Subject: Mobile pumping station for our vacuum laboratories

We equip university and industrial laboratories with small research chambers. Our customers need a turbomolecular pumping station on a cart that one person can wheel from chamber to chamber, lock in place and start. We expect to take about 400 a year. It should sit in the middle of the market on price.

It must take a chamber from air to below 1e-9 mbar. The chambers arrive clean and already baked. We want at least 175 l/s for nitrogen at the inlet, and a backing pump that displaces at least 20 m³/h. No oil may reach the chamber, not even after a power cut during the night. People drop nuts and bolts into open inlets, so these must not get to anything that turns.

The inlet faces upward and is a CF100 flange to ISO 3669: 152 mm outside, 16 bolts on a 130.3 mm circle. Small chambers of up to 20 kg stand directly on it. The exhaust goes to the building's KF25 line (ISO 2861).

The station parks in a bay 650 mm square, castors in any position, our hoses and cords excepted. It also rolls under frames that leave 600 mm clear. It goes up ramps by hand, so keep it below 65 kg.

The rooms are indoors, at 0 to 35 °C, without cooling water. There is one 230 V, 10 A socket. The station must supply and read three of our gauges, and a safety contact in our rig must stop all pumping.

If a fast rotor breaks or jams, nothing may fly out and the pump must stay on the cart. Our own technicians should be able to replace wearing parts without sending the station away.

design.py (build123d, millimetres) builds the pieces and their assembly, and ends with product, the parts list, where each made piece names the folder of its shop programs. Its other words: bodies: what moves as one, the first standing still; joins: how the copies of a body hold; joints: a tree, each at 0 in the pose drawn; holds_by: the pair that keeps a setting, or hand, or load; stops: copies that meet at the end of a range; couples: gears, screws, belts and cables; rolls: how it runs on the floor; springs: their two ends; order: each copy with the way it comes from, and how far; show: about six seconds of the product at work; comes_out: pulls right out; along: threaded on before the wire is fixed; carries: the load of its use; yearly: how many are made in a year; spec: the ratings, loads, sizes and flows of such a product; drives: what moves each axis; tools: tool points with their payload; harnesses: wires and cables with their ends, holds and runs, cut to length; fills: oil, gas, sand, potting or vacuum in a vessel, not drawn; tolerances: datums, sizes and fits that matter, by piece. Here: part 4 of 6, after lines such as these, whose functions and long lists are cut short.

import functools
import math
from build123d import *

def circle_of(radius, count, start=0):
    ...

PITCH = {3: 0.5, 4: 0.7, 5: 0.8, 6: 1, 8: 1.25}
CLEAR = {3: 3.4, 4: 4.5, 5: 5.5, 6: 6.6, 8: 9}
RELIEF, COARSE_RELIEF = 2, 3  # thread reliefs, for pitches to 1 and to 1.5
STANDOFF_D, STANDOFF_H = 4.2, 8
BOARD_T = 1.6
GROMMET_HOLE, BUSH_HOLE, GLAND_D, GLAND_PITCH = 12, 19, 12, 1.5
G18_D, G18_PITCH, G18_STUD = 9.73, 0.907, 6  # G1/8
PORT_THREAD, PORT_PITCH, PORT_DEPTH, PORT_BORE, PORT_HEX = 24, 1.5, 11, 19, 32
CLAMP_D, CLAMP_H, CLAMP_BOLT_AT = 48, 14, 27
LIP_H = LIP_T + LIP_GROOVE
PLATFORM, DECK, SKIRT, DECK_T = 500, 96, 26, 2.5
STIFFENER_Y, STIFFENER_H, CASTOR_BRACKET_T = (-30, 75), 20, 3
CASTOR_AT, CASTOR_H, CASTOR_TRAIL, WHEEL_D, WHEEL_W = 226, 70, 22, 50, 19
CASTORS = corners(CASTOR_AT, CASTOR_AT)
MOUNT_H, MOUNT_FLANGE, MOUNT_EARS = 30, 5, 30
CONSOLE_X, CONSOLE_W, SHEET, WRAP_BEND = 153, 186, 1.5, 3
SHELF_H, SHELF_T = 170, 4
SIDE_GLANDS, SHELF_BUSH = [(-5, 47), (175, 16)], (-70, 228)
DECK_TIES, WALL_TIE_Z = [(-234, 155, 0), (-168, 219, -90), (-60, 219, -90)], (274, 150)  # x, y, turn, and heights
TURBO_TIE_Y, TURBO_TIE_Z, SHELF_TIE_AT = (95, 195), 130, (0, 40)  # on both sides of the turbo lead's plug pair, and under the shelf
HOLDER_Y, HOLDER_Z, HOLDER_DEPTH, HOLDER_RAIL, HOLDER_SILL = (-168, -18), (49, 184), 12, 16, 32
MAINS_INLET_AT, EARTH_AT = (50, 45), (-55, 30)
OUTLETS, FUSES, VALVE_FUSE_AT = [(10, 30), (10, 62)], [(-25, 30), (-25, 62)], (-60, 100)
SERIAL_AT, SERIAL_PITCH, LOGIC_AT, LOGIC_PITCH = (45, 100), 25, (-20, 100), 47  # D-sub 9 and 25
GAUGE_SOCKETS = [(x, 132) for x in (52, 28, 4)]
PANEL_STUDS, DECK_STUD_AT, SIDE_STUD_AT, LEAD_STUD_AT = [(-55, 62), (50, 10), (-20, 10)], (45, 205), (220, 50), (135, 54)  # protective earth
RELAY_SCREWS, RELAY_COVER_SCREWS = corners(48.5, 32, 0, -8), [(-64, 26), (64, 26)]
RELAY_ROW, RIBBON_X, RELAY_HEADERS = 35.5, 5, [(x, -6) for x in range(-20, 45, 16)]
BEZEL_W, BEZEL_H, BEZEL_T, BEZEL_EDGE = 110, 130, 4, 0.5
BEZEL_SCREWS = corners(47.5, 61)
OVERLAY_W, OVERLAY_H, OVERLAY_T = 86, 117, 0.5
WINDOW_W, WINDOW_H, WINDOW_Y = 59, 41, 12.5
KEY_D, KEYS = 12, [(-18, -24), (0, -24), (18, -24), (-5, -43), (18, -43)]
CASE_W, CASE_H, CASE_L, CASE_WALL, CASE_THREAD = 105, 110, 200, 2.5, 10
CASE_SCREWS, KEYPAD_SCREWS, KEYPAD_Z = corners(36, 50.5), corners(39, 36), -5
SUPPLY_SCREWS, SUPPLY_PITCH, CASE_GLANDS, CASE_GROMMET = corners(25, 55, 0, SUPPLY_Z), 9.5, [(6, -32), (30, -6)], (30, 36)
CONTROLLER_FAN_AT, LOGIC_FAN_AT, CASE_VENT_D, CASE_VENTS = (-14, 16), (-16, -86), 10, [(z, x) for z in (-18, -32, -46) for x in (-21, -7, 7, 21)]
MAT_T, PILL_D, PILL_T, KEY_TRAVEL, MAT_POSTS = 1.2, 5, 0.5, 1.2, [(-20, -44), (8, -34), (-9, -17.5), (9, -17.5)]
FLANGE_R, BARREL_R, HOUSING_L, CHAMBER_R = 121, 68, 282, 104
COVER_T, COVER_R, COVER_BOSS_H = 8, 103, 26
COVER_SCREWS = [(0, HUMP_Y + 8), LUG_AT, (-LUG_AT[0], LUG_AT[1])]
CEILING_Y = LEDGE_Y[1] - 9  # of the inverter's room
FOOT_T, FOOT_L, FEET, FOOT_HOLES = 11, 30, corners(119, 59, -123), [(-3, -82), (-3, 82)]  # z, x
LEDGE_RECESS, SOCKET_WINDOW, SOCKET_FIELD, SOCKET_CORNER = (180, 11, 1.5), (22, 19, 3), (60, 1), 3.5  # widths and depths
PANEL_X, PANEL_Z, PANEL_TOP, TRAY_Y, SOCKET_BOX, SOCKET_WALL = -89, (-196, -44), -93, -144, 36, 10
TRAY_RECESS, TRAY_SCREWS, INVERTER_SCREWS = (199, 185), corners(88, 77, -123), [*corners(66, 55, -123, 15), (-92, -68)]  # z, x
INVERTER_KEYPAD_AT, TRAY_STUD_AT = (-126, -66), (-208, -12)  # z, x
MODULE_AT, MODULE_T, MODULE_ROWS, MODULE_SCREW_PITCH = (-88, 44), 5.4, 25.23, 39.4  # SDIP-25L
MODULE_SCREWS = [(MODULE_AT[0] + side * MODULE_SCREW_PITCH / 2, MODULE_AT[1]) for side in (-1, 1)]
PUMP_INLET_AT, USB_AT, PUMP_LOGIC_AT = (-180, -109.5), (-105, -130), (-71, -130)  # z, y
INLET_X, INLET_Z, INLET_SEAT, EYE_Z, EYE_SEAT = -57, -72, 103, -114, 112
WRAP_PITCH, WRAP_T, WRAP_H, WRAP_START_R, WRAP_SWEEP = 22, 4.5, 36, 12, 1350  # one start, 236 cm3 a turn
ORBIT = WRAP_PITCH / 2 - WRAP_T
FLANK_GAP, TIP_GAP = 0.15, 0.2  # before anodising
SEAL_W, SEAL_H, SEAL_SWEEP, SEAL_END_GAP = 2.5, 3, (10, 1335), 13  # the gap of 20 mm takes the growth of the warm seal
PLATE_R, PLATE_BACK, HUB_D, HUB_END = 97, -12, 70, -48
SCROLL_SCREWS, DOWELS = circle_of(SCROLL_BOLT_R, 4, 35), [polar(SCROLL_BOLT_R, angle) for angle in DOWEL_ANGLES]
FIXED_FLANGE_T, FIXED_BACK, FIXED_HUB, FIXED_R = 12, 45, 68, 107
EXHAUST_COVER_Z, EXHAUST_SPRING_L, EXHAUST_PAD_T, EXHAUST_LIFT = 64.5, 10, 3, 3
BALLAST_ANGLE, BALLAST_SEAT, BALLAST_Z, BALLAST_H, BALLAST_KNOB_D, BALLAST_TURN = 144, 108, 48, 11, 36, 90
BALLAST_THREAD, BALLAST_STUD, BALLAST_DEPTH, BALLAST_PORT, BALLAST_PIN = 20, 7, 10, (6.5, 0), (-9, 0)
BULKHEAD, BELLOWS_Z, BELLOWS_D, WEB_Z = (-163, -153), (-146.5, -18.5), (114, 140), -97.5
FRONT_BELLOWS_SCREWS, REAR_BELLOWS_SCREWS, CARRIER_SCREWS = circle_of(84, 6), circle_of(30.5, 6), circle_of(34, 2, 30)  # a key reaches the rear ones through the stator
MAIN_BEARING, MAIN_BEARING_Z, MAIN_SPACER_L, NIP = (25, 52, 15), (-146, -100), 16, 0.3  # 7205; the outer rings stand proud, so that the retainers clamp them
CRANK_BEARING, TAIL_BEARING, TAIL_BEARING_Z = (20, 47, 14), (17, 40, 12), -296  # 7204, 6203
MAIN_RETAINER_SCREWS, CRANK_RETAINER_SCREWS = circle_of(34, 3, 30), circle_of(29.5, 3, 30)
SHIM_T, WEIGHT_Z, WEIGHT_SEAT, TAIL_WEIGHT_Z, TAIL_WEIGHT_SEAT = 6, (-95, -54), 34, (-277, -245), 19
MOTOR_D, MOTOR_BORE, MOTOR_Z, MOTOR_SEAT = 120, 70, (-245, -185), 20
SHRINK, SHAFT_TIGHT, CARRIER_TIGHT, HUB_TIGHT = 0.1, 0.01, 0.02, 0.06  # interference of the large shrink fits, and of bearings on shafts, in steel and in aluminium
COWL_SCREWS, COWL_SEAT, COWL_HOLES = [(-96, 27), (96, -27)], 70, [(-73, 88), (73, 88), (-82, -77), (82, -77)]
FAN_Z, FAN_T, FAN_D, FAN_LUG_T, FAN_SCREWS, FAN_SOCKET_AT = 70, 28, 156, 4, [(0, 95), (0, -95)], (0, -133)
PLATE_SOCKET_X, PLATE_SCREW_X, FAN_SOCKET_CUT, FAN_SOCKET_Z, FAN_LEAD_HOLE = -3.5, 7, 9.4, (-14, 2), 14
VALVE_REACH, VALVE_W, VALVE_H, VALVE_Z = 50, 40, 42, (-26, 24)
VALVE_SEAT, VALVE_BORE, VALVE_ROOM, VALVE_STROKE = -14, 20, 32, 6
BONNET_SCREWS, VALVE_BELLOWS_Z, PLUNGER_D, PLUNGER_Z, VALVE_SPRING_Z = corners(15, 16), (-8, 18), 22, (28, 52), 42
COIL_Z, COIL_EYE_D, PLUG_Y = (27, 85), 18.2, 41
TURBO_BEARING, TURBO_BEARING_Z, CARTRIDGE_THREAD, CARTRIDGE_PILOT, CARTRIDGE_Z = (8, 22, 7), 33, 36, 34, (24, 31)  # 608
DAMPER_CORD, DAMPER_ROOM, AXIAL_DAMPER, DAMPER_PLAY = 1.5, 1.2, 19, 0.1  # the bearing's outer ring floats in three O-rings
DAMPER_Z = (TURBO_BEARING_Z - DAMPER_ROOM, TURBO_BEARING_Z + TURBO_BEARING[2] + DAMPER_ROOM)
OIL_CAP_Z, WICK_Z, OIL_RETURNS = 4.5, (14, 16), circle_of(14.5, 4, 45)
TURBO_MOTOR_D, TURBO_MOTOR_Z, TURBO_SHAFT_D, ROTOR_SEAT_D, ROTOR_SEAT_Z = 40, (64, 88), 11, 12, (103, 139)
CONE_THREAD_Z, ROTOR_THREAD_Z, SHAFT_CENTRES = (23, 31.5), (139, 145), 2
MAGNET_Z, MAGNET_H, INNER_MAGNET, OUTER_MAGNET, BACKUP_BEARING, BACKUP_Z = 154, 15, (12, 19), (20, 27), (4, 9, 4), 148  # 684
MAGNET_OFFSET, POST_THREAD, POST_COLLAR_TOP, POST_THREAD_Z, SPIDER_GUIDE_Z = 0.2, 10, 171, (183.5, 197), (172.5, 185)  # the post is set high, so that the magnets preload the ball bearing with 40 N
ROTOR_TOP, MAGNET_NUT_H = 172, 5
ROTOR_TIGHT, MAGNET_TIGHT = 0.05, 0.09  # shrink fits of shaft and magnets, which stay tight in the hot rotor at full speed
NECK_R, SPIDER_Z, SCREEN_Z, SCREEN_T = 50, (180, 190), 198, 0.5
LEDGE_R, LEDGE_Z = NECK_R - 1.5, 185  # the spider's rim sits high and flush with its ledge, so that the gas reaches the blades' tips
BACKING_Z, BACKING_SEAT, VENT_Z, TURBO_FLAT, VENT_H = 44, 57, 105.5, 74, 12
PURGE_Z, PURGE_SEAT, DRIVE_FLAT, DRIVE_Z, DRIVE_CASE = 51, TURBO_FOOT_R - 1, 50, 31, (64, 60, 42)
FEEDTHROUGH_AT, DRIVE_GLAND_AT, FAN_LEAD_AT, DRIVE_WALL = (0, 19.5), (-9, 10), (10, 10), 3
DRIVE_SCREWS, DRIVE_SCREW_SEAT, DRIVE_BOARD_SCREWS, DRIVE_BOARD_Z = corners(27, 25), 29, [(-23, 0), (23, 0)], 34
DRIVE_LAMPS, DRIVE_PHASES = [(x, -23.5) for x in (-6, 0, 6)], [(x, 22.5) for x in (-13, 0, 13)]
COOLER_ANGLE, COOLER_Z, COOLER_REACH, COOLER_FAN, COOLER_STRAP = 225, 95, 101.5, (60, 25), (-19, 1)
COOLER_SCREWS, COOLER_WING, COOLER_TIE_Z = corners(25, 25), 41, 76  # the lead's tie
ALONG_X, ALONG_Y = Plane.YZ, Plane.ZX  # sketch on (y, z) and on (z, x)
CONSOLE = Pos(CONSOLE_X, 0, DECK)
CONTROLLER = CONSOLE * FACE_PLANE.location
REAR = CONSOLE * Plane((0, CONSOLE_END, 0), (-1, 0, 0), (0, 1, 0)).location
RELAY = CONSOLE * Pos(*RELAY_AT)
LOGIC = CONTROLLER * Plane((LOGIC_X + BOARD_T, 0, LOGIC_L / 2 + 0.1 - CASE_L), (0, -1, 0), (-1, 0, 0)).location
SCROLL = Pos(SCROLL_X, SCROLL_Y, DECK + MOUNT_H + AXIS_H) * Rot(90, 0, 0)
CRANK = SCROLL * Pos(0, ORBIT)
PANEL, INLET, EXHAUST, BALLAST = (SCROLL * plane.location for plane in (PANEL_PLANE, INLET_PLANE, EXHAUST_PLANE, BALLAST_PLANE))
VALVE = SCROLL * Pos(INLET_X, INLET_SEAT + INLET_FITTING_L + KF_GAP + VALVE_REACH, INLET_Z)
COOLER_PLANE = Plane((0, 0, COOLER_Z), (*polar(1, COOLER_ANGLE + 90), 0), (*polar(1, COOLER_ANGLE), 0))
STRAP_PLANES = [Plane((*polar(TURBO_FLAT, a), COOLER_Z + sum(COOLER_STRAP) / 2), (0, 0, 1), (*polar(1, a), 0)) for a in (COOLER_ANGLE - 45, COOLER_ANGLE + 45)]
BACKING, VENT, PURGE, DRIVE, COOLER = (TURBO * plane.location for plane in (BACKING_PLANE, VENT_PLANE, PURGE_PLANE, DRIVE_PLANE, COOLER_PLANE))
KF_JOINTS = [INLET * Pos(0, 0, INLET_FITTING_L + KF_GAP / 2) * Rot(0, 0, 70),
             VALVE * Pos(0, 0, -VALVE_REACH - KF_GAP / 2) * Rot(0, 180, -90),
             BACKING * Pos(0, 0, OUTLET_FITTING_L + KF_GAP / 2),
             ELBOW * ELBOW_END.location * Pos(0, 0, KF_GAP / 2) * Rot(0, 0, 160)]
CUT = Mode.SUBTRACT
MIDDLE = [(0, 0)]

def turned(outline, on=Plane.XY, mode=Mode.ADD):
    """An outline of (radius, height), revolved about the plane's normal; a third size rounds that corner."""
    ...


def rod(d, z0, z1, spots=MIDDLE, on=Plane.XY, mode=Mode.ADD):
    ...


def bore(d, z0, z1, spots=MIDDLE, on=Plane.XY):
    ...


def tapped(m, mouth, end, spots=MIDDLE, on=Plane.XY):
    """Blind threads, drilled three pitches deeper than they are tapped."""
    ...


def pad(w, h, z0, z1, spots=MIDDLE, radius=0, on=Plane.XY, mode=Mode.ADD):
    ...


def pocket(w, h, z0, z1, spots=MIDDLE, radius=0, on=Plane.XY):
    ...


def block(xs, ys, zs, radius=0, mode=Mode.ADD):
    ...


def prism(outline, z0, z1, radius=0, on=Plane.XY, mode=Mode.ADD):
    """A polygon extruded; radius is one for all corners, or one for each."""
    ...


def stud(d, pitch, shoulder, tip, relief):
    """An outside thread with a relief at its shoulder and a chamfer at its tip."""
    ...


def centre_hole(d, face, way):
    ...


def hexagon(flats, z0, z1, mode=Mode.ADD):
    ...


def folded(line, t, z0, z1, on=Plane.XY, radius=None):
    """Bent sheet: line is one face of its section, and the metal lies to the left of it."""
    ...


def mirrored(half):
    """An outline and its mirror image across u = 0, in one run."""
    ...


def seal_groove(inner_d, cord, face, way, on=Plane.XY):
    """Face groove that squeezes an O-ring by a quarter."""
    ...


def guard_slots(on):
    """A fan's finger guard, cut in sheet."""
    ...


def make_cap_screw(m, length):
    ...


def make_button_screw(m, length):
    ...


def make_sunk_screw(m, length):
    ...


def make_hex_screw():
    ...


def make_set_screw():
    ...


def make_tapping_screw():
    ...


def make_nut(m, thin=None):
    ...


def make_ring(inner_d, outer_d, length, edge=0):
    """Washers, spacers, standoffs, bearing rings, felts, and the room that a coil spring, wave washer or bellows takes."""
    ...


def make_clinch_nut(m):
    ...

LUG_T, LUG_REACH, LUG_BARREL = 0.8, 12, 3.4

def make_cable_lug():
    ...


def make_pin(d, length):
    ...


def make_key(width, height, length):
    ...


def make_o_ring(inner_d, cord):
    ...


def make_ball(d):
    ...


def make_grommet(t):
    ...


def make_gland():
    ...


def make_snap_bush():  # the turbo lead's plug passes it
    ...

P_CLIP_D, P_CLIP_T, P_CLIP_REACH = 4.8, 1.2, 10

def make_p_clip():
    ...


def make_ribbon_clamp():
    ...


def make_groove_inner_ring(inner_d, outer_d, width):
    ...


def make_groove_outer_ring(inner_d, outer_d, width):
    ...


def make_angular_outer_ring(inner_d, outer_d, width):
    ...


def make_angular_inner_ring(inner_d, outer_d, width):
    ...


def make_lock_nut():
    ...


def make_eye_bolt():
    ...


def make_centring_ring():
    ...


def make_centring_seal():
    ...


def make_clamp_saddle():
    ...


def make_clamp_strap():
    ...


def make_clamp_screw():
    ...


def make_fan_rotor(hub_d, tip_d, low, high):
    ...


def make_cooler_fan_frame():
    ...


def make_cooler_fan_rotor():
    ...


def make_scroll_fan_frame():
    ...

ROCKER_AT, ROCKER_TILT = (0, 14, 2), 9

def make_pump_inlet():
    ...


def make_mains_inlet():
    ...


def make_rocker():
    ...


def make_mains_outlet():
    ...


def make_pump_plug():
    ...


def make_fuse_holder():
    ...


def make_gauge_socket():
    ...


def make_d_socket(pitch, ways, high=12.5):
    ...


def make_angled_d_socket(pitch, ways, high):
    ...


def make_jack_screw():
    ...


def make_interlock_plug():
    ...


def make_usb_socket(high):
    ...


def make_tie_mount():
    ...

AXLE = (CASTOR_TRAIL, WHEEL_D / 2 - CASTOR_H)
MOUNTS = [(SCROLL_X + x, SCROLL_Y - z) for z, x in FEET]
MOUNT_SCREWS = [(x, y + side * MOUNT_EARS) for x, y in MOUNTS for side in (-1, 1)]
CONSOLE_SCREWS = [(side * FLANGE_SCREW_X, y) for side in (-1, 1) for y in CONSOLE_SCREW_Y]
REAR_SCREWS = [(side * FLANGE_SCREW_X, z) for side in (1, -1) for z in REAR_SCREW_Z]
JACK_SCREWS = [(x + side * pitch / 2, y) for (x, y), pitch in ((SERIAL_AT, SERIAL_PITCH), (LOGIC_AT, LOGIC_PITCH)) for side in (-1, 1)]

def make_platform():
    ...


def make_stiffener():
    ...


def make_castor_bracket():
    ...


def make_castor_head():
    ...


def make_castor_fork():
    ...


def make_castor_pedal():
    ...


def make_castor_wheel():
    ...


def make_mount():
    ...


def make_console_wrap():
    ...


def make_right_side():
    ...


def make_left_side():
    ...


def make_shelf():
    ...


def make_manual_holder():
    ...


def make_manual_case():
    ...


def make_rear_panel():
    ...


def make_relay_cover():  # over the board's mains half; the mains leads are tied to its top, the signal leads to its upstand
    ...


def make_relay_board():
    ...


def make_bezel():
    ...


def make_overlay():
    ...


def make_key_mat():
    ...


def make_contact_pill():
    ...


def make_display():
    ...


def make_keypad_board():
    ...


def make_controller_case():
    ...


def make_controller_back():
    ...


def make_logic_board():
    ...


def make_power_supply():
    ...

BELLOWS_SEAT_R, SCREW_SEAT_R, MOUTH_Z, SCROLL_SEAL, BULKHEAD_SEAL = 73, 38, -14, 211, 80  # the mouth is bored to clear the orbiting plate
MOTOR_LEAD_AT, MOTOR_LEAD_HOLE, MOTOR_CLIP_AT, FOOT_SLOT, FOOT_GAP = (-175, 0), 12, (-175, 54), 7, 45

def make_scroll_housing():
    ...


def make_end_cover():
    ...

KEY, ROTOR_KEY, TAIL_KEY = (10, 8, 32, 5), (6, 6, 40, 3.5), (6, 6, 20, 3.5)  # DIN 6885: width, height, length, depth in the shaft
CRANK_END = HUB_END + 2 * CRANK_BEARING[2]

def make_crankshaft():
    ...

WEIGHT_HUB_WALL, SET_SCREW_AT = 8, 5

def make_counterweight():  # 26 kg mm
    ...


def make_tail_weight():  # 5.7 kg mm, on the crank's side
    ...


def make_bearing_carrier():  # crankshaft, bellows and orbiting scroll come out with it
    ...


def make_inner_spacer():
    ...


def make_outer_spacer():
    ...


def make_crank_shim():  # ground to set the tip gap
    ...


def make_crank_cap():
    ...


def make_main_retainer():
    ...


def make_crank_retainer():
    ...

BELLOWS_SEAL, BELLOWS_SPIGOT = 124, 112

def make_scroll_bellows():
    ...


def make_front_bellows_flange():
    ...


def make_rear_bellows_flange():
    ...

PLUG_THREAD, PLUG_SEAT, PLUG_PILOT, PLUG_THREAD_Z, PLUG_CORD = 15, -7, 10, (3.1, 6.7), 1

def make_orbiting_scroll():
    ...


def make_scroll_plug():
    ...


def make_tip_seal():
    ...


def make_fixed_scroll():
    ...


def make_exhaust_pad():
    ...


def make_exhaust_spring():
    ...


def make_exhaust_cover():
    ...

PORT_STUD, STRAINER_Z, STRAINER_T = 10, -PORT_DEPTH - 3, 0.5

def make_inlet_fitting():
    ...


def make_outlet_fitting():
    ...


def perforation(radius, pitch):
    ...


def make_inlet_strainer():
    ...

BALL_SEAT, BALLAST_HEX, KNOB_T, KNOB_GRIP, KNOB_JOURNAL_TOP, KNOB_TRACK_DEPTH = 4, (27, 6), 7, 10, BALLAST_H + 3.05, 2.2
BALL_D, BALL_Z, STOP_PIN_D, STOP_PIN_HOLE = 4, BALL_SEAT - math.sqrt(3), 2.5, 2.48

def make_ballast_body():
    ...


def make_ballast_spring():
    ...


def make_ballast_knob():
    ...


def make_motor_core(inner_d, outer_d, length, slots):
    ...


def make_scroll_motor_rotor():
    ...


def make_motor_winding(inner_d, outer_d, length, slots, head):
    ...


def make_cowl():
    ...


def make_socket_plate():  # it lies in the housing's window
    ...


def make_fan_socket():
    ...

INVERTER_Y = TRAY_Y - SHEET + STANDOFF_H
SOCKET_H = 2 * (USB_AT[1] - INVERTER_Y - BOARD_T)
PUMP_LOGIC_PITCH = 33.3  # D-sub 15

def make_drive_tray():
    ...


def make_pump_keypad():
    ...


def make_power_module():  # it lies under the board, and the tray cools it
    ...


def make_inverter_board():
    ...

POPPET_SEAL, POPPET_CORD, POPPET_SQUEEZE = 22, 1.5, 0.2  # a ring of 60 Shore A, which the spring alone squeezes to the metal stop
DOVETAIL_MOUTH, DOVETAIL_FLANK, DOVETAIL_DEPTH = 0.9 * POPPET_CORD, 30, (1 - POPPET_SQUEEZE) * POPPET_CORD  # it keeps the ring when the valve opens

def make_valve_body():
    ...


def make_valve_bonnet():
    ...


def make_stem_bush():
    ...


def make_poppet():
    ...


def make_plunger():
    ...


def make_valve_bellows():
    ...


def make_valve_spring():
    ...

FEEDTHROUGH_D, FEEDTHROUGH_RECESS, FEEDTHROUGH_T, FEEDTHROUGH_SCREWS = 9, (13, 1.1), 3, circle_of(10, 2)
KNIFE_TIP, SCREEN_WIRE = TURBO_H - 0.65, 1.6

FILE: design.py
# Diameter, from, to: the seats of the bearing, the motor's rotor and the bladed rotor, and the pin in the backup bearing
JOURNALS = [(TURBO_BEARING[0] + SHAFT_TIGHT / 2, CONE_THREAD_Z[1] + RELIEF, TURBO_BEARING_Z + TURBO_BEARING[2]), (TURBO_SHAFT_D - 0.04, TURBO_BEARING_Z + TURBO_BEARING[2], TURBO_MOTOR_Z[1]),
            (ROTOR_SEAT_D + ROTOR_TIGHT, ROTOR_SEAT_Z[0], ROTOR_THREAD_Z[0] - RELIEF), (BACKUP_BEARING[0] - 0.2, ROTOR_THREAD_Z[1], BACKUP_Z + 5)]


def make_turbo_shaft():
    with BuildPart() as shaft:
        rod(16, TURBO_MOTOR_Z[1], ROTOR_SEAT_Z[0])
        for d, z0, z1 in JOURNALS:
            rod(d, z0, z1)
        stud(6, 1, CONE_THREAD_Z[1] + RELIEF, CONE_THREAD_Z[0], RELIEF)
        stud(8, 1, ROTOR_THREAD_Z[0] - RELIEF, ROTOR_THREAD_Z[1], RELIEF)
        chamfer(shaft.edges().filter_by(GeomType.CIRCLE).sort_by(Axis.Z)[-1], 0.5)
        centre_hole(SHAFT_CENTRES, CONE_THREAD_Z[0], 1)
        centre_hole(SHAFT_CENTRES, JOURNALS[-1][2], -1)
    return shaft.part


def make_oil_cone():
    with BuildPart() as cone:
        turned([(0, WICK_Z[0] - 1), (4, WICK_Z[0] - 1), (5.75, TURBO_BEARING_Z - 4), (5.75, TURBO_BEARING_Z), (0, TURBO_BEARING_Z)])
        tapped(6, TURBO_BEARING_Z, CONE_THREAD_Z[0] - 1.5)
        pocket(10, 1.6, WICK_Z[0] - 1, WICK_Z[0])  # driver slot
    return cone.part


DAMPER_GROOVE = (sum(DAMPER_Z) / 2 - 1, sum(DAMPER_Z) / 2 + 1)


def make_bearing_cartridge():
    (low, shoulder), (floor, top), r, pilot, rim = CARTRIDGE_Z, DAMPER_Z, CARTRIDGE_THREAD / 2, CARTRIDGE_PILOT / 2 - 0.015, TURBO_BEARING[1] / 2 + 1.9
    with BuildPart() as cartridge:
        turned([(0, low), (r - 1, low), (r, low + 1), (r, shoulder - 1), (pilot, shoulder), (pilot, top - 1.2), (rim, top - 1.2), (rim, top), (0, top)])
        bore(AXIAL_DAMPER - 1, low, top)
        bore(TURBO_BEARING[1] + 2 * DAMPER_PLAY, floor, top)
        bore(TURBO_BEARING[1] + 2 * DAMPER_ROOM, *DAMPER_GROOVE)
        bore(2.5, low, top, OIL_RETURNS)  # they take a pin spanner too
    return cartridge.part


def make_oil_felt():
    return make_ring(14, CARTRIDGE_THREAD - 2, CARTRIDGE_Z[0] - WICK_Z[1])


def make_oil_wick():  # its bore wipes the cone
    return make_ring(8, CARTRIDGE_THREAD - 2, WICK_Z[1] - WICK_Z[0])


def make_oil_cap():
    with BuildPart() as cap:
        rod(45, 0.5, OIL_CAP_Z)
        stud(CARTRIDGE_THREAD, 1.5, OIL_CAP_Z, WICK_Z[0], 1.5 * RELIEF)
        seal_groove(CARTRIDGE_THREAD, 2, OIL_CAP_Z, -1)
        bore(12, WICK_Z[0] - 3, WICK_Z[0])
        bore(4, 0.5, 5, circle_of(12, 2))  # for a pin spanner
    return cap.part


SPIDER_ARMS = (30, 150, 270)


def make_spider():
    (low, high), knee = SPIDER_Z, LEDGE_R - 0.5
    with BuildPart() as spider:
        with BuildSketch(Plane.XY.offset(low)) as web:
            Circle(NECK_R + SHRINK / 2)
            Circle(LEDGE_R, mode=CUT)
            Circle(12)
            with PolarLocations(NECK_R / 2, len(SPIDER_ARMS), SPIDER_ARMS[0]):
                Rectangle(NECK_R - 1, 4)
            fillet(web.vertices().filter_by(lambda v: abs(v.Y) > 0.01), 5.5)
        extrude(amount=high - low)
        turned([(knee - (LEDGE_Z - low), low), (NECK_R + 1, low), (NECK_R + 1, LEDGE_Z), (knee, LEDGE_Z)], mode=CUT)  # the arms hang below the rim
        rod(INNER_MAGNET[1] - 1, SPIDER_GUIDE_Z[0], low)
        bore(INNER_MAGNET[0], *SPIDER_GUIDE_Z)
        bore(POST_THREAD, low, high)
    return spider.part


FIXED_MAGNET_Z, POST_SLOT = MAGNET_Z + MAGNET_OFFSET, 1.5


def make_magnet_post():
    with BuildPart() as post:
        rod(INNER_MAGNET[0] - 0.03, FIXED_MAGNET_Z + 0.5, POST_THREAD_Z[0])
        rod(INNER_MAGNET[1] - 1, FIXED_MAGNET_Z + MAGNET_H, POST_COLLAR_TOP)
        stud(INNER_MAGNET[0], 1, FIXED_MAGNET_Z + 0.5, BACKUP_Z, RELIEF)
        stud(POST_THREAD, 1, *POST_THREAD_Z, RELIEF)
        bore(BACKUP_BEARING[1] - 0.01, BACKUP_Z, BACKUP_Z + BACKUP_BEARING[2])
        bore(7, BACKUP_Z, BACKUP_Z + 7)
        pocket(2 * POST_THREAD, POST_SLOT, POST_THREAD_Z[1] - POST_SLOT, POST_THREAD_Z[1])  # driver slot
    return post.part


def make_magnet_nut():
    with BuildPart() as nut:
        rod(INNER_MAGNET[1] - 1, 0, MAGNET_NUT_H)
        pad(20, 16, 0, MAGNET_NUT_H, mode=Mode.INTERSECT)  # spanner flats
        bore(INNER_MAGNET[0], 0, MAGNET_NUT_H)
    return nut.part


def make_magnet_ring():  # holds the rotor's magnets together
    return make_ring(OUTER_MAGNET[0] + 1, OUTER_MAGNET[1], ROTOR_TOP - MAGNET_Z - MAGNET_H)


def make_magnet_stack(inner_d, outer_d):
    rings = 5
    with BuildPart() as stack:
        rod(outer_d, 0, MAGNET_H)
        bore(inner_d, 0, MAGNET_H)
        chamfer(stack.edges().filter_by(GeomType.CIRCLE), 0.3)
        for z in (k * MAGNET_H / rings for k in range(1, rings)):
            turned([(outer_d / 2, z - 0.2), (outer_d / 2, z + 0.2), (outer_d / 2 - 0.2, z)], mode=CUT)
    return stack.part


def make_inlet_screen():
    holes = [Wire.make_circle(2.1, Plane((x, y, 0))) for x, y in perforation(NECK_R - 3.5, 4.8)]
    with BuildPart() as screen:
        extrude(Face(Wire.make_circle(NECK_R + 0.85), holes), SCREEN_T, dir=(0, 0, 1))
    return screen.part


def make_screen_ring():
    with BuildPart() as ring:
        with BuildSketch(Plane.XZ):
            with Locations((NECK_R + 1, SCREEN_WIRE / 2)):
                Circle(SCREEN_WIRE / 2)
        revolve(revolution_arc=345)
    return ring.part


VENT_HEX, VENT_SEALS, VENT_FLUTES, VENT_FLAT = (16, 7), (10, 8), circle_of(12.7, 12), 1.9


def make_vent_body():
    flats, high = VENT_HEX
    with BuildPart() as body:
        turned([(0, 0), (7.8, 0), (9.5, 1), (9.5, high - 1), (7.8, high), (7, high), (7, VENT_H), (0, VENT_H)])
        hexagon(flats, 0, VENT_H, Mode.INTERSECT)
        stud(G18_D, G18_PITCH, 0, -G18_STUD, RELIEF)  # G1/8
        seal_groove(VENT_SEALS[0], 1.5, 0, 1)
        tapped(5, VENT_H, 0.5)
        bore(2, -G18_STUD, 0)
    return body.part


def make_vent_screw():
    with BuildPart() as screw:
        rod(22, 0, 25)
        chamfer(screw.edges().sort_by(Axis.Z)[-1], 1.5)
        bore(5, 6, 25, VENT_FLUTES)
        stud(5, PITCH[5], 0, -10, RELIEF)
        seal_groove(VENT_SEALS[1], 1.5, 0, 1)
        block((VENT_FLAT, 3), (-3, 3), (-10, -1), mode=CUT)  # the air passes this flat
    return screw.part


def make_purge_plug():
    with BuildPart() as plug:
        rod(14, 0, 4)
        rod(G18_D, -G18_STUD, 0)
        hexagon(5, 0, 4, CUT)
    return plug.part


FEEDTHROUGH_PINS, FEEDTHROUGH_STUD = [*circle_of(2.5, 6, 30), *MIDDLE], 7


def make_feedthrough():
    with BuildPart() as feedthrough:
        pad(28, 14, 0, FEEDTHROUGH_T, radius=4)
        bore(CLEAR[3], 0, FEEDTHROUGH_T, FEEDTHROUGH_SCREWS)
        rod(FEEDTHROUGH_D - 0.1, -FEEDTHROUGH_STUD, 0)
        rod(1, -14, 9, FEEDTHROUGH_PINS)
    return feedthrough.part


COOLER_SOCKET_Z = (-8, 6)


def make_cooler_socket():
    back, mouth = COOLER_SOCKET_Z
    with BuildPart() as socket:
        rod(GLAND_D, back, 0)
        hexagon(15, 0, 3)
        rod(10, 3, mouth)
        bore(8, mouth - 7, mouth)  # M8, IEC 61076-2-104
    return socket.part


def drive_room(inset=0):
    """An octagon that leaves the corners to the screws."""
    x, y = (size / 2 - DRIVE_WALL - inset for size in DRIVE_CASE[:2])
    cut = 10 - inset / 2
    return mirrored([(x - cut, -y), (x, cut - y), (x, y - cut), (x - cut, y)])


def make_drive_case():
    wide, high, deep = DRIVE_CASE
    with BuildPart() as case:
        pad(wide, high, 0, deep, radius=5)
        chamfer(case.edges().group_by(Axis.Z)[-1], 1)
        prism(drive_room(), 0, DRIVE_BOARD_Z, 5.5, mode=CUT)
        with BuildSketch(Plane.XY.offset(DRIVE_BOARD_Z)) as room:
            Polygon(*drive_room(), align=None)
            with Locations(*((x + math.copysign(5, x), y) for x, y in DRIVE_BOARD_SCREWS)):  # the board's bosses
                SlotCenterToCenter(10, 6, mode=CUT)
            fillet(room.vertices().filter_by(lambda v: abs(v.Y) > 4 or abs(v.X) > wide / 2 - DRIVE_WALL - 1), 5.5)
        extrude(amount=deep - DRIVE_WALL - DRIVE_BOARD_Z, mode=CUT)
        tapped(3, DRIVE_BOARD_Z, DRIVE_BOARD_Z + 4.5, DRIVE_BOARD_SCREWS)
        bore(CLEAR[3], 0, deep, DRIVE_SCREWS)
        bore(6, DRIVE_SCREW_SEAT, deep, DRIVE_SCREWS)
        bore(3, deep - DRIVE_WALL, deep, DRIVE_LAMPS)
        bore(GLAND_D, 0, wide, [DRIVE_GLAND_AT, FAN_LEAD_AT], ALONG_X)
    return case.part


def make_drive_board():
    with BuildPart() as board:
        prism(drive_room(1), 0, BOARD_T, 4.5)
        bore(3.2, 0, BOARD_T, DRIVE_BOARD_SCREWS)
        bore(1.55, 0, BOARD_T, DRIVE_PHASES)
    return board.part


def make_cooler_bracket():
    wing, seat = COOLER_WING, TURBO_FLAT * math.sqrt(2)
    flat = wing - SHEET
    with BuildPart() as bracket:
        folded(mirrored([(-58, seat - 58), (-wing, seat - wing), (-wing, COOLER_REACH)]), SHEET, -COOLER_STRAP[1], -COOLER_STRAP[0], Plane.XZ)
        with BuildSketch(Plane.XY.offset(COOLER_REACH)):
            with BuildLine():
                Polyline((-flat, 20), (-flat, -33), (flat, -33), (flat, 20))
                ThreePointArc((flat, 20), (0, 43), (-flat, 20))
            make_face()
        extrude(amount=SHEET)
        guard_slots(Plane.XY.offset(COOLER_REACH))
        bore(CLEAR[4], COOLER_REACH, COOLER_REACH + SHEET, COOLER_SCREWS)
        for plane in STRAP_PLANES:
            bore(CLEAR[4], -1, SHEET + 1, on=Plane(COOLER_PLANE.location.inverse() * plane.location))
    return bracket.part


# ---- Places
FLIP = Rot(180, 0, 0)
TRAY = SCROLL * ALONG_Y.location
CASTOR_PLACES = [Pos(x, y, CASTOR_H) * Rot(0, 0, math.copysign(90, -y)) for x, y in CASTORS]
PUMP_INLET = PANEL * Pos(*PUMP_INLET_AT) * Rot(0, 0, 90)
ROCKER, VALVE_FUSE = REAR * Pos(*MAINS_INLET_AT) * Pos(*ROCKER_AT), REAR * Pos(*VALVE_FUSE_AT)
CONTROLLER_FAN = CONTROLLER * Pos(*CONTROLLER_FAN_AT, -CASE_L - SHEET) * FLIP
COOLER_FAN_PLACE = COOLER * Pos(0, 0, COOLER_REACH - COOLER_FAN[1])
LEFT_WALL = CONSOLE * Plane((-CONSOLE_W / 2, 0, 0), (0, 0, 1), (-1, 0, 0)).location
DRIVE_GLAND, FAN_LEAD = (DRIVE * ALONG_X.location * Pos(*spot, DRIVE_CASE[0] / 2) for spot in (DRIVE_GLAND_AT, FAN_LEAD_AT))
VALVE_LEAD, PUMP_LEAD = (LEFT_WALL * Pos(z, y) for y, z in SIDE_GLANDS)
FEEDTHROUGH = DRIVE * Pos(*FEEDTHROUGH_AT)
CASE_GLAND_PLACES = [CONTROLLER * Pos(*spot, -CASE_L - SHEET) * FLIP * Rot(0, 0, 30) for spot in CASE_GLANDS]
GLANDS = [PUMP_LEAD, DRIVE_GLAND, VALVE_LEAD, *CASE_GLAND_PLACES]
RIBBON_CLAMP = CONTROLLER * Plane((RIBBON_X, CASE_WALL - CASE_H / 2, 6 - CASE_L), (1, 0, 0), (0, 1, 0)).location
MOTOR_CLIP, SOCKET_PLATE = TRAY * Pos(*MOTOR_CLIP_AT, CEILING_Y) * FLIP * Rot(0, 0, 45), SCROLL * Pos(*FAN_SOCKET_AT, SHEET - SOCKET_WINDOW[2])
PANEL_STUD_PLACES = [(REAR * Pos(*spot, -SHEET) * FLIP, SHEET) for spot in PANEL_STUDS]
BONDING_STUDS = [PANEL_STUD_PLACES[0], (CONSOLE * Pos(*DECK_STUD_AT), DECK_T), (TRAY * Pos(*TRAY_STUD_AT, TRAY_Y), SHEET),
                 (CONSOLE * ALONG_X.location * Pos(*SIDE_STUD_AT, CONSOLE_W / 2 - SHEET) * FLIP, SHEET), *PANEL_STUD_PLACES[1:], (CONSOLE * ALONG_X.location * Pos(*LEAD_STUD_AT, SHEET - CONSOLE_W / 2), SHEET)]
LUG_TURNS = [{"outlet 2": -60}, {"deck to side": -50, "deck to panel": 160, "pump lead": 235}, {"pump inlet": -90, "inverter": 90}, {"side": 150},
             {"inlet": 180}, {"outlet 1": 0, "panel": 180}, {"valve lead": -30, "supply lead": 30}]
LUGS = {name: stud_place * Pos(0, 0, 0.5 + k * LUG_T) * Rot(0, 0, turn) for (stud_place, _), turns in zip(BONDING_STUDS, LUG_TURNS) for k, (name, turn) in enumerate(turns.items())}
TIE_PLACES = [*(Pos(x, y, DECK) * Rot(0, 0, turn) for x, y, turn in DECK_TIES), *(LEFT_WALL * Pos(z, SIDE_GLANDS[0][0]) * Rot(0, 0, 90) for z in WALL_TIE_Z),
              *(LEFT_WALL * Pos(TURBO_TIE_Z, y, -SHEET) * Rot(0, 180, 0) for y in TURBO_TIE_Y), CONSOLE * Pos(*SHELF_TIE_AT, SHELF_H - SHELF_T) * Rot(0, 0, 50) * Rot(0, 180, 0)]
MAIN_BEARINGS = [SCROLL * Pos(0, 0, MAIN_BEARING_Z[1] - MAIN_BEARING[2]), SCROLL * Pos(0, 0, MAIN_BEARING_Z[0] + MAIN_BEARING[2]) * FLIP]  # back to back
CRANK_BEARINGS = [CRANK * Pos(0, 0, HUB_END + CRANK_BEARING[2]) * turn for turn in (Rot(), FLIP)]
MOTOR_L, TURBO_MOTOR_L = MOTOR_Z[1] - MOTOR_Z[0], TURBO_MOTOR_Z[1] - TURBO_MOTOR_Z[0]


def at(frame, z, piece, turn=Rot()):
    return frame * Pos(0, 0, z) * turn * piece


def each(frame, spots, z, piece, turn=Rot()):
    return [frame * Pos(x, y, z) * turn * piece for x, y in spots]


if __name__ == "__main__":
    assembly = Compound(children=[
        Pos(0, 0, DECK) * make_platform(),  # Platform-1
        *[Pos(0, y, DECK - DECK_T) * make_stiffener() for y in STIFFENER_Y],  # Stiffener
        *[place * Rot(0, 0, -90) * make_castor_bracket() for place in CASTOR_PLACES],  # Castor bracket
        *[place * make_castor_head() for place in CASTOR_PLACES],  # Castor head
        *[place * make_castor_fork() for place in CASTOR_PLACES],  # Castor fork
        *[place * make_castor_pedal() for place in CASTOR_PLACES],  # Castor pedal
        *[place * Plane.XZ.location * Pos(*AXLE) * make_castor_wheel() for place in CASTOR_PLACES],  # Castor wheel
        *[at(place, CASTOR_BRACKET_T, make_ring(8.4, 16, 1.6)) for place in CASTOR_PLACES],  # Castor washer
        *[at(place, CASTOR_BRACKET_T + 1.6, make_nut(8)) for place in CASTOR_PLACES],  # Castor nut
        *each(Pos(), MOUNTS, DECK, make_mount()),  # Rubber mount
        *each(Pos(), MOUNT_SCREWS, DECK - DECK_T, make_clinch_nut(6), FLIP),  # Mount nut
        *each(Pos(), MOUNT_SCREWS, DECK + MOUNT_FLANGE, make_button_screw(6, 12)),  # Mount screw
        *each(Pos(), MOUNTS, DECK + MOUNT_H + FOOT_T, make_ring(6.4, 12, 1.6)),  # Foot washer
        *each(Pos(), MOUNTS, DECK + MOUNT_H + FOOT_T + 1.6, make_hex_screw()),  # Foot screw

        CONSOLE * make_console_wrap(),  # Console wrap-1
        CONSOLE * make_left_side(),  # Left side-1
        CONSOLE * make_right_side(),  # Right side-1
        at(CONSOLE, SHELF_H - SHELF_T, make_shelf()),  # Shelf-1
        CONSOLE * Pos(-CONSOLE_W / 2, 0) * make_manual_holder(),  # Manual holder-1
        CONSOLE * Pos(-CONSOLE_W / 2 - 0.1, sum(HOLDER_Y) / 2, HOLDER_Z[0] + SHEET) * make_manual_case(),  # Manual case-1
        *each(CONSOLE, CONSOLE_SCREWS, SHEET, make_clinch_nut(6)),  # Console nut
        *each(CONSOLE, CONSOLE_SCREWS, -DECK_T, make_cap_screw(6, 12), FLIP),  # Console screw
        *[place * make_gland() for place in GLANDS],  # Cable gland
        *[at(place, -SHEET, make_nut(GLAND_D, 6), FLIP) for place in (PUMP_LEAD, VALVE_LEAD, *CASE_GLAND_PLACES)],  # Gland nut
        CONSOLE * Pos(*SHELF_BUSH, SHELF_H) * make_snap_bush(),  # Shelf bush-1
        *[place * make_tie_mount() for place in TIE_PLACES],  # Tie mount
        REAR * make_rear_panel(),  # Rear panel-1
        *each(REAR, REAR_SCREWS, -2 * SHEET, make_clinch_nut(4), FLIP),  # Rear panel nut
        *each(REAR, REAR_SCREWS, 0, make_button_screw(4, 8)),  # Rear panel screw
        REAR * Pos(*MAINS_INLET_AT) * make_mains_inlet(),  # Mains inlet-1
        ROCKER * Rot(0, -ROCKER_TILT, 0) * make_rocker(),  # Mains rocker-1
        *each(REAR, OUTLETS, 0, make_mains_outlet(), Rot(0, 0, 180)),  # Mains outlet
        *each(REAR, FUSES, 0, make_fuse_holder()),  # Fuse holder
        VALVE_FUSE * make_fuse_holder(),  # Valve fuse holder-1
        *each(REAR, GAUGE_SOCKETS, 0, make_gauge_socket()),  # Gauge socket

        REAR * Pos(*SERIAL_AT, -SHEET) * make_d_socket(SERIAL_PITCH, 9),  # Serial socket-1
        REAR * Pos(*LOGIC_AT, -SHEET) * make_d_socket(LOGIC_PITCH, 25),  # Logic socket-1
        REAR * Pos(*LOGIC_AT, -SHEET) * make_interlock_plug(),  # Interlock plug-1
        *each(REAR, JACK_SCREWS, 0, make_jack_screw()),  # Jack screw
        REAR * Pos(*EARTH_AT, -SHEET) * FLIP * make_cap_screw(5, 16),  # Earth stud-1
        REAR * Pos(*EARTH_AT) * make_ring(5.3, 10, 0.6),  # Earth washer-1
        REAR * Pos(*EARTH_AT, 0.6) * make_nut(5),  # Earth nut-1
        *[at(place, -t, make_pin(4, 12)) for place, t in BONDING_STUDS],  # Bonding stud
        *[place * make_ring(4.3, 8, 0.5) for place, _ in BONDING_STUDS],  # Bonding washer
        *[place * make_cable_lug() for place in LUGS.values()],  # Earth lug
        *[at(place, 0.5 + len(turns) * LUG_T, make_nut(4)) for (place, _), turns in zip(BONDING_STUDS, LUG_TURNS)],  # Bonding nut
        *each(RELAY, RELAY_SCREWS, -DECK_T, make_ring(3, STANDOFF_D, STANDOFF_H)),  # Relay standoff
        at(RELAY, STANDOFF_H - DECK_T, make_relay_board()),  # Relay board-1
        *each(RELAY, RELAY_SCREWS, STANDOFF_H - DECK_T + BOARD_T, make_button_screw(3, 6)),  # Relay board screw
        RELAY * make_relay_cover(),  # Relay cover-1
        *each(RELAY, RELAY_COVER_SCREWS, -DECK_T, make_clinch_nut(4), FLIP),  # Relay cover nut
        *each(RELAY, RELAY_COVER_SCREWS, SHEET, make_button_screw(4, 8)),  # Relay cover screw

        CONTROLLER * make_bezel(),  # Bezel-1
        at(CONTROLLER, BEZEL_T - OVERLAY_T, make_overlay()),  # Overlay-1
        at(CONTROLLER, KEYPAD_Z, make_key_mat()),  # Key mat-1
        *each(CONTROLLER, KEYS, KEYPAD_Z + KEY_TRAVEL, make_contact_pill()),  # Contact pill
        CONTROLLER * Pos(0, WINDOW_Y, KEYPAD_Z) * make_display(),  # Display-1
        at(CONTROLLER, KEYPAD_Z - BOARD_T, make_keypad_board()),  # Keypad board-1
        *each(CONTROLLER, KEYPAD_SCREWS, KEYPAD_Z - BOARD_T, make_tapping_screw(), FLIP),  # Keypad screw
        CONTROLLER * make_controller_case(),  # Controller case-1
        *each(CONTROLLER, CASE_SCREWS, BEZEL_T - OVERLAY_T, make_sunk_screw(3, 12)),  # Case screw
        at(CONTROLLER, -CASE_L, make_controller_back()),  # Controller back-1
        *each(CONTROLLER, CASE_SCREWS, -CASE_L - SHEET, make_button_screw(3, 8), FLIP),  # Back screw
        CONTROLLER * Pos(*CASE_GROMMET, -CASE_L) * make_grommet(SHEET),  # Controller grommet-1
        RIBBON_CLAMP * make_ribbon_clamp(),  # Ribbon clamp-1
        CONTROLLER_FAN * make_cooler_fan_frame(),  # Controller fan frame-1
        CONTROLLER_FAN * make_cooler_fan_rotor(),  # Controller fan rotor-1
        *each(CONTROLLER_FAN, COOLER_SCREWS, -SHEET, make_button_screw(4, 10), FLIP),  # Controller fan screw
        *each(CONTROLLER_FAN, COOLER_SCREWS, 4, make_nut(4)),  # Controller fan nut
        LOGIC * make_logic_board(),  # Logic board-1
        CONTROLLER * Pos(CASE_WALL - CASE_W / 2, 0) * make_power_supply(),  # Power supply-1
        *each(CONTROLLER * ALONG_X.location, SUPPLY_SCREWS, -CASE_W / 2, make_sunk_screw(3, 6), FLIP),  # Supply screw
        *each(CONTROLLER, BEZEL_SCREWS, -SHEET, make_clinch_nut(3), FLIP),  # Bezel nut
        *each(CONTROLLER, BEZEL_SCREWS, BEZEL_T, make_button_screw(3, 8)),  # Bezel screw

        SCROLL * make_scroll_housing(),  # Scroll housing-1
        at(SCROLL, -HOUSING_L, make_end_cover()),  # End cover-1
        *each(SCROLL, COVER_SCREWS, -HOUSING_L - COVER_T, make_cap_screw(6, 20), FLIP),  # End cover screw
        TRAY * Pos(EYE_Z, 0, EYE_SEAT) * make_eye_bolt(),  # Lifting eye-1
        SCROLL * make_crankshaft(),  # Crankshaft-1
        SCROLL * make_bearing_carrier(),  # Bearing carrier-1
        *each(SCROLL, CARRIER_SCREWS, BULKHEAD[1], make_sunk_screw(3, 10), FLIP),  # Carrier screw
        *[place * make_angular_outer_ring(*MAIN_BEARING) for place in MAIN_BEARINGS],  # Main bearing outer
        *[place * make_angular_inner_ring(*MAIN_BEARING) for place in MAIN_BEARINGS],  # Main bearing inner
        at(SCROLL, MAIN_BEARING_Z[0] + MAIN_BEARING[2], make_inner_spacer()),  # Inner spacer-1
        at(SCROLL, MAIN_BEARING_Z[0] + MAIN_BEARING[2], make_outer_spacer()),  # Outer spacer-1
        at(SCROLL, MAIN_BEARING_Z[0], make_lock_nut(), FLIP),  # Lock nut-1
        at(SCROLL, MAIN_BEARING_Z[1], make_main_retainer()),  # Main retainer-1
        *each(SCROLL, MAIN_RETAINER_SCREWS, MAIN_BEARING_Z[1] + 4, make_sunk_screw(4, 12)),  # Main retainer screw
        TRAY * Pos(sum(WEIGHT_Z) / 2, 0, KEY[3] - WEIGHT_SEAT / 2) * FLIP * make_key(*KEY[:3]),  # Weight key-1
        at(SCROLL, WEIGHT_Z[0], make_counterweight()),  # Counterweight-1
        TRAY * Pos(WEIGHT_Z[0] + SET_SCREW_AT, 0, WEIGHT_SEAT / 2 + 8) * make_set_screw(),  # Weight set screw-1
        TRAY * Pos(sum(TAIL_WEIGHT_Z) / 2, 0, TAIL_WEIGHT_SEAT / 2 - TAIL_KEY[3]) * make_key(*TAIL_KEY[:3]),  # Tail key-1
        at(SCROLL, TAIL_WEIGHT_Z[0], make_tail_weight(), Rot(0, 0, 180)),  # Tail weight-1
        TRAY * Pos(TAIL_WEIGHT_Z[0] + SET_SCREW_AT, 0, -TAIL_WEIGHT_SEAT / 2 - 8) * FLIP * make_set_screw(),  # Weight set screw-2
        at(SCROLL, MOTOR_Z[0], make_motor_core(MOTOR_BORE, MOTOR_D, MOTOR_L, 18)),  # Scroll motor stator-1
        at(SCROLL, MOTOR_Z[0], make_motor_winding(MOTOR_BORE, MOTOR_D, MOTOR_L, 18, 16)),  # Scroll motor winding-1
        SCROLL * make_scroll_motor_rotor(),  # Scroll motor rotor-1
        TRAY * Pos(sum(MOTOR_Z) / 2, 0, MOTOR_SEAT / 2 - ROTOR_KEY[3]) * make_key(*ROTOR_KEY[:3]),  # Rotor key-1
        at(SCROLL, TAIL_BEARING_Z, make_groove_outer_ring(*TAIL_BEARING)),  # Tail bearing outer-1
        at(SCROLL, TAIL_BEARING_Z, make_groove_inner_ring(*TAIL_BEARING)),  # Tail bearing inner-1
        at(SCROLL, TAIL_BEARING_Z - 1, make_ring(33, 39.5, 1)),  # Preload washer-1
        SCROLL * Pos(0, ORBIT / 2, BELLOWS_Z[0]) * make_scroll_bellows(),  # Scroll bellows-1
        at(SCROLL, BULKHEAD[1], make_rear_bellows_flange()),  # Rear bellows flange-1
        at(CRANK, BELLOWS_Z[1], make_front_bellows_flange()),  # Front bellows flange-1
        at(SCROLL, BULKHEAD[1] - 0.75, make_o_ring(BULKHEAD_SEAL, 2)),  # Bulkhead seal-1
        at(CRANK, PLATE_BACK - 0.75, make_o_ring(BELLOWS_SEAL, 2)),  # Bellows seal-1
        *each(SCROLL, REAR_BELLOWS_SCREWS, BULKHEAD[0], make_cap_screw(5, 25), FLIP),  # Rear bellows screw
        *each(CRANK, FRONT_BELLOWS_SCREWS, BELLOWS_Z[1] + LIP_H, make_cap_screw(4, 10), FLIP),  # Front bellows screw
        CRANK * make_orbiting_scroll(),  # Orbiting scroll-1
        *[place * make_angular_outer_ring(*CRANK_BEARING) for place in CRANK_BEARINGS],  # Crank bearing outer
        *[place * make_angular_inner_ring(*CRANK_BEARING) for place in CRANK_BEARINGS],  # Crank bearing inner
        at(CRANK, HUB_END, make_crank_retainer(), Rot(0, 180, 0)),  # Crank retainer-1
        *each(CRANK, CRANK_RETAINER_SCREWS, HUB_END - 4, make_sunk_screw(4, 12), FLIP),  # Crank retainer screw
        at(CRANK, WEIGHT_Z[1], make_crank_shim()),  # Crank shim-1
        at(CRANK, CRANK_END, make_crank_cap()),  # Crank cap-1
        at(CRANK, CRANK_END + 4, make_cap_screw(6, 16)),  # Crank screw-1
        at(CRANK, PLUG_SEAT, make_scroll_plug()),  # Scroll plug-1
        at(CRANK, PLUG_SEAT + 0.38, make_o_ring(PLUG_PILOT, PLUG_CORD)),  # Plug seal-1
        at(CRANK, WRAP_H - SEAL_H, make_tip_seal(), Rot(0, 0, 180)),  # Tip seal-1
        at(SCROLL, -TIP_GAP, make_tip_seal()),  # Tip seal-2
        SCROLL * make_fixed_scroll(),  # Fixed scroll-1
        at(SCROLL, -0.94, make_o_ring(211, 2.5)),  # Scroll seal-1
        *each(SCROLL, DOWELS, -10, make_pin(5, 16)),  # Scroll dowel
        *each(SCROLL, SCROLL_SCREWS, FIXED_FLANGE_T, make_cap_screw(6, 25)),  # Scroll screw
        at(SCROLL, FIXED_BACK, make_exhaust_pad()),  # Exhaust pad-1
        at(SCROLL, FIXED_BACK + EXHAUST_PAD_T, make_exhaust_spring()),  # Exhaust spring-1
        at(SCROLL, EXHAUST_COVER_Z, make_exhaust_cover()),  # Exhaust cover-1
        *[at(place, 0.75, make_o_ring(PORT_THREAD, 2)) for place in (SCROLL * Pos(0, 0, EXHAUST_COVER_Z), INLET, EXHAUST, BACKING)],  # Port seal
        at(INLET, STRAINER_Z, make_inlet_strainer()),  # Inlet strainer-1
        INLET * make_inlet_fitting(),  # Inlet fitting-1
        *[place * make_outlet_fitting() for place in (EXHAUST, BACKING)],  # Outlet fitting
        BALLAST * make_ballast_body(),  # Ballast body-1
        at(BALLAST, 0.56, make_o_ring(BALLAST_THREAD, 1.5)),  # Ballast body seal-1
        BALLAST * Pos(BALLAST_PORT[0] - 1, 0, BALL_Z) * make_ball(BALL_D),  # Ballast ball-1
        BALLAST * Pos(BALLAST_PORT[0] - 1, 0, -BALLAST_DEPTH) * make_ballast_spring(),  # Ballast spring-1
        BALLAST * Pos(*BALLAST_PORT, BALLAST_H - 0.55) * make_o_ring(2.5, 1.5),  # Ballast port seal-1
        BALLAST * Pos(*BALLAST_PIN, BALLAST_H - 4) * make_pin(STOP_PIN_D, 6),  # Ballast stop pin-1
        at(BALLAST, BALLAST_H, make_ballast_knob()),  # Ballast knob-1
        at(BALLAST, KNOB_JOURNAL_TOP, make_ring(3.2, 7, 0.5)),  # Knob washer-1
        at(BALLAST, KNOB_JOURNAL_TOP + 0.5, make_button_screw(3, 6)),  # Knob screw-1
        SCROLL * make_cowl(),  # Cowl-1
        *each(SCROLL, COWL_SCREWS, COWL_SEAT + 2.5, make_cap_screw(5, 12)),  # Cowl screw
        at(SCROLL, FAN_Z, make_scroll_fan_frame()),  # Scroll fan frame-1
        at(SCROLL, FAN_Z, make_fan_rotor(56, FAN_D - 9, FAN_LUG_T + 0.5, FAN_T - 1)),  # Scroll fan rotor-1
        *each(SCROLL, FAN_SCREWS, FAN_Z + FAN_LUG_T + 2.5, make_button_screw(4, 10)),  # Fan screw
        *each(SCROLL, FAN_SCREWS, FAN_Z, make_nut(4), FLIP),  # Fan nut
        SOCKET_PLATE * make_socket_plate(),  # Socket plate-1
        SOCKET_PLATE * Pos(PLATE_SOCKET_X, 0) * Rot(0, 0, 90) * make_fan_socket(),  # Fan socket-1
        SOCKET_PLATE * Pos(PLATE_SCREW_X, 0) * make_button_screw(3, 8),  # Socket plate screw-1
        MOTOR_CLIP * make_p_clip(),  # Motor lead clip-1
        at(MOTOR_CLIP, 2 * P_CLIP_T, make_ring(5.3, 10, 1)),  # Clip washer-1
        at(MOTOR_CLIP, 2 * P_CLIP_T + 1, make_cap_screw(5, 12)),  # Clip screw-1
        SCROLL * make_drive_tray(),  # Drive tray-1
        *each(TRAY, TRAY_SCREWS, TRAY_Y - SHEET, make_button_screw(4, 10), FLIP),  # Tray screw
        *each(TRAY, INVERTER_SCREWS, TRAY_Y - SHEET, make_ring(3, STANDOFF_D, STANDOFF_H)),  # Inverter standoff
        at(TRAY, INVERTER_Y, make_inverter_board()),  # Inverter board-1
        *each(TRAY, INVERTER_SCREWS, INVERTER_Y + BOARD_T, make_button_screw(3, 6)),  # Inverter screw
        at(TRAY, TRAY_Y, make_power_module()),  # Power module-1
        *each(TRAY, MODULE_SCREWS, TRAY_Y - SHEET, make_clinch_nut(3), FLIP),  # Module nut
        *each(TRAY, MODULE_SCREWS, TRAY_Y + MODULE_T, make_ring(3.2, 7, 0.5)),  # Module washer
        *each(TRAY, MODULE_SCREWS, TRAY_Y + MODULE_T + 0.5, make_button_screw(3, 10)),  # Module screw
        PANEL * make_pump_keypad(),  # Pump keypad-1
        PANEL * Pos(*USB_AT) * make_usb_socket(SOCKET_H),  # Service socket-1
        PANEL * Pos(*PUMP_LOGIC_AT) * make_angled_d_socket(PUMP_LOGIC_PITCH, 15, SOCKET_H),  # Pump logic socket-1
        PUMP_INLET * make_pump_inlet(),  # Pump mains inlet-1
        PUMP_INLET * make_pump_plug(),  # Pump plug-1

        *[joint * make_centring_ring() for joint in KF_JOINTS],  # Centring ring
        *[joint * make_centring_seal() for joint in KF_JOINTS],  # Centring seal
        *[joint * make_clamp_saddle() for joint in KF_JOINTS],  # Clamp saddle
        *[joint * make_clamp_strap() for joint in KF_JOINTS],  # Clamp strap
        *[joint * ALONG_Y.location * Pos(0, CLAMP_BOLT_AT) * Rot(0, 0, 90) * make_clamp_screw() for joint in KF_JOINTS],  # Clamp wing screw
        VALVE * make_valve_body(),  # Valve body-1
        VALVE * make_valve_bonnet(),  # Valve bonnet-1
        at(VALVE, VALVE_Z[1] + 0.56, make_o_ring(VALVE_ROOM, 1.5)),  # Bonnet seal-1
        *each(VALVE, BONNET_SCREWS, COIL_Z[0], make_sunk_screw(3, 10)),  # Bonnet screw
        VALVE * make_stem_bush(),  # Stem bush-1
        VALVE * make_poppet(),  # Poppet-1
        at(VALVE, VALVE_SEAT + DOVETAIL_DEPTH / 2, make_o_ring(POPPET_SEAL, POPPET_CORD)),  # Poppet seal-1
        at(VALVE, VALVE_BELLOWS_Z[0], make_valve_bellows()),  # Valve bellows-1
        VALVE * make_plunger(),  # Plunger-1
        at(VALVE, VALVE_SPRING_Z, make_valve_spring()),  # Valve spring-1
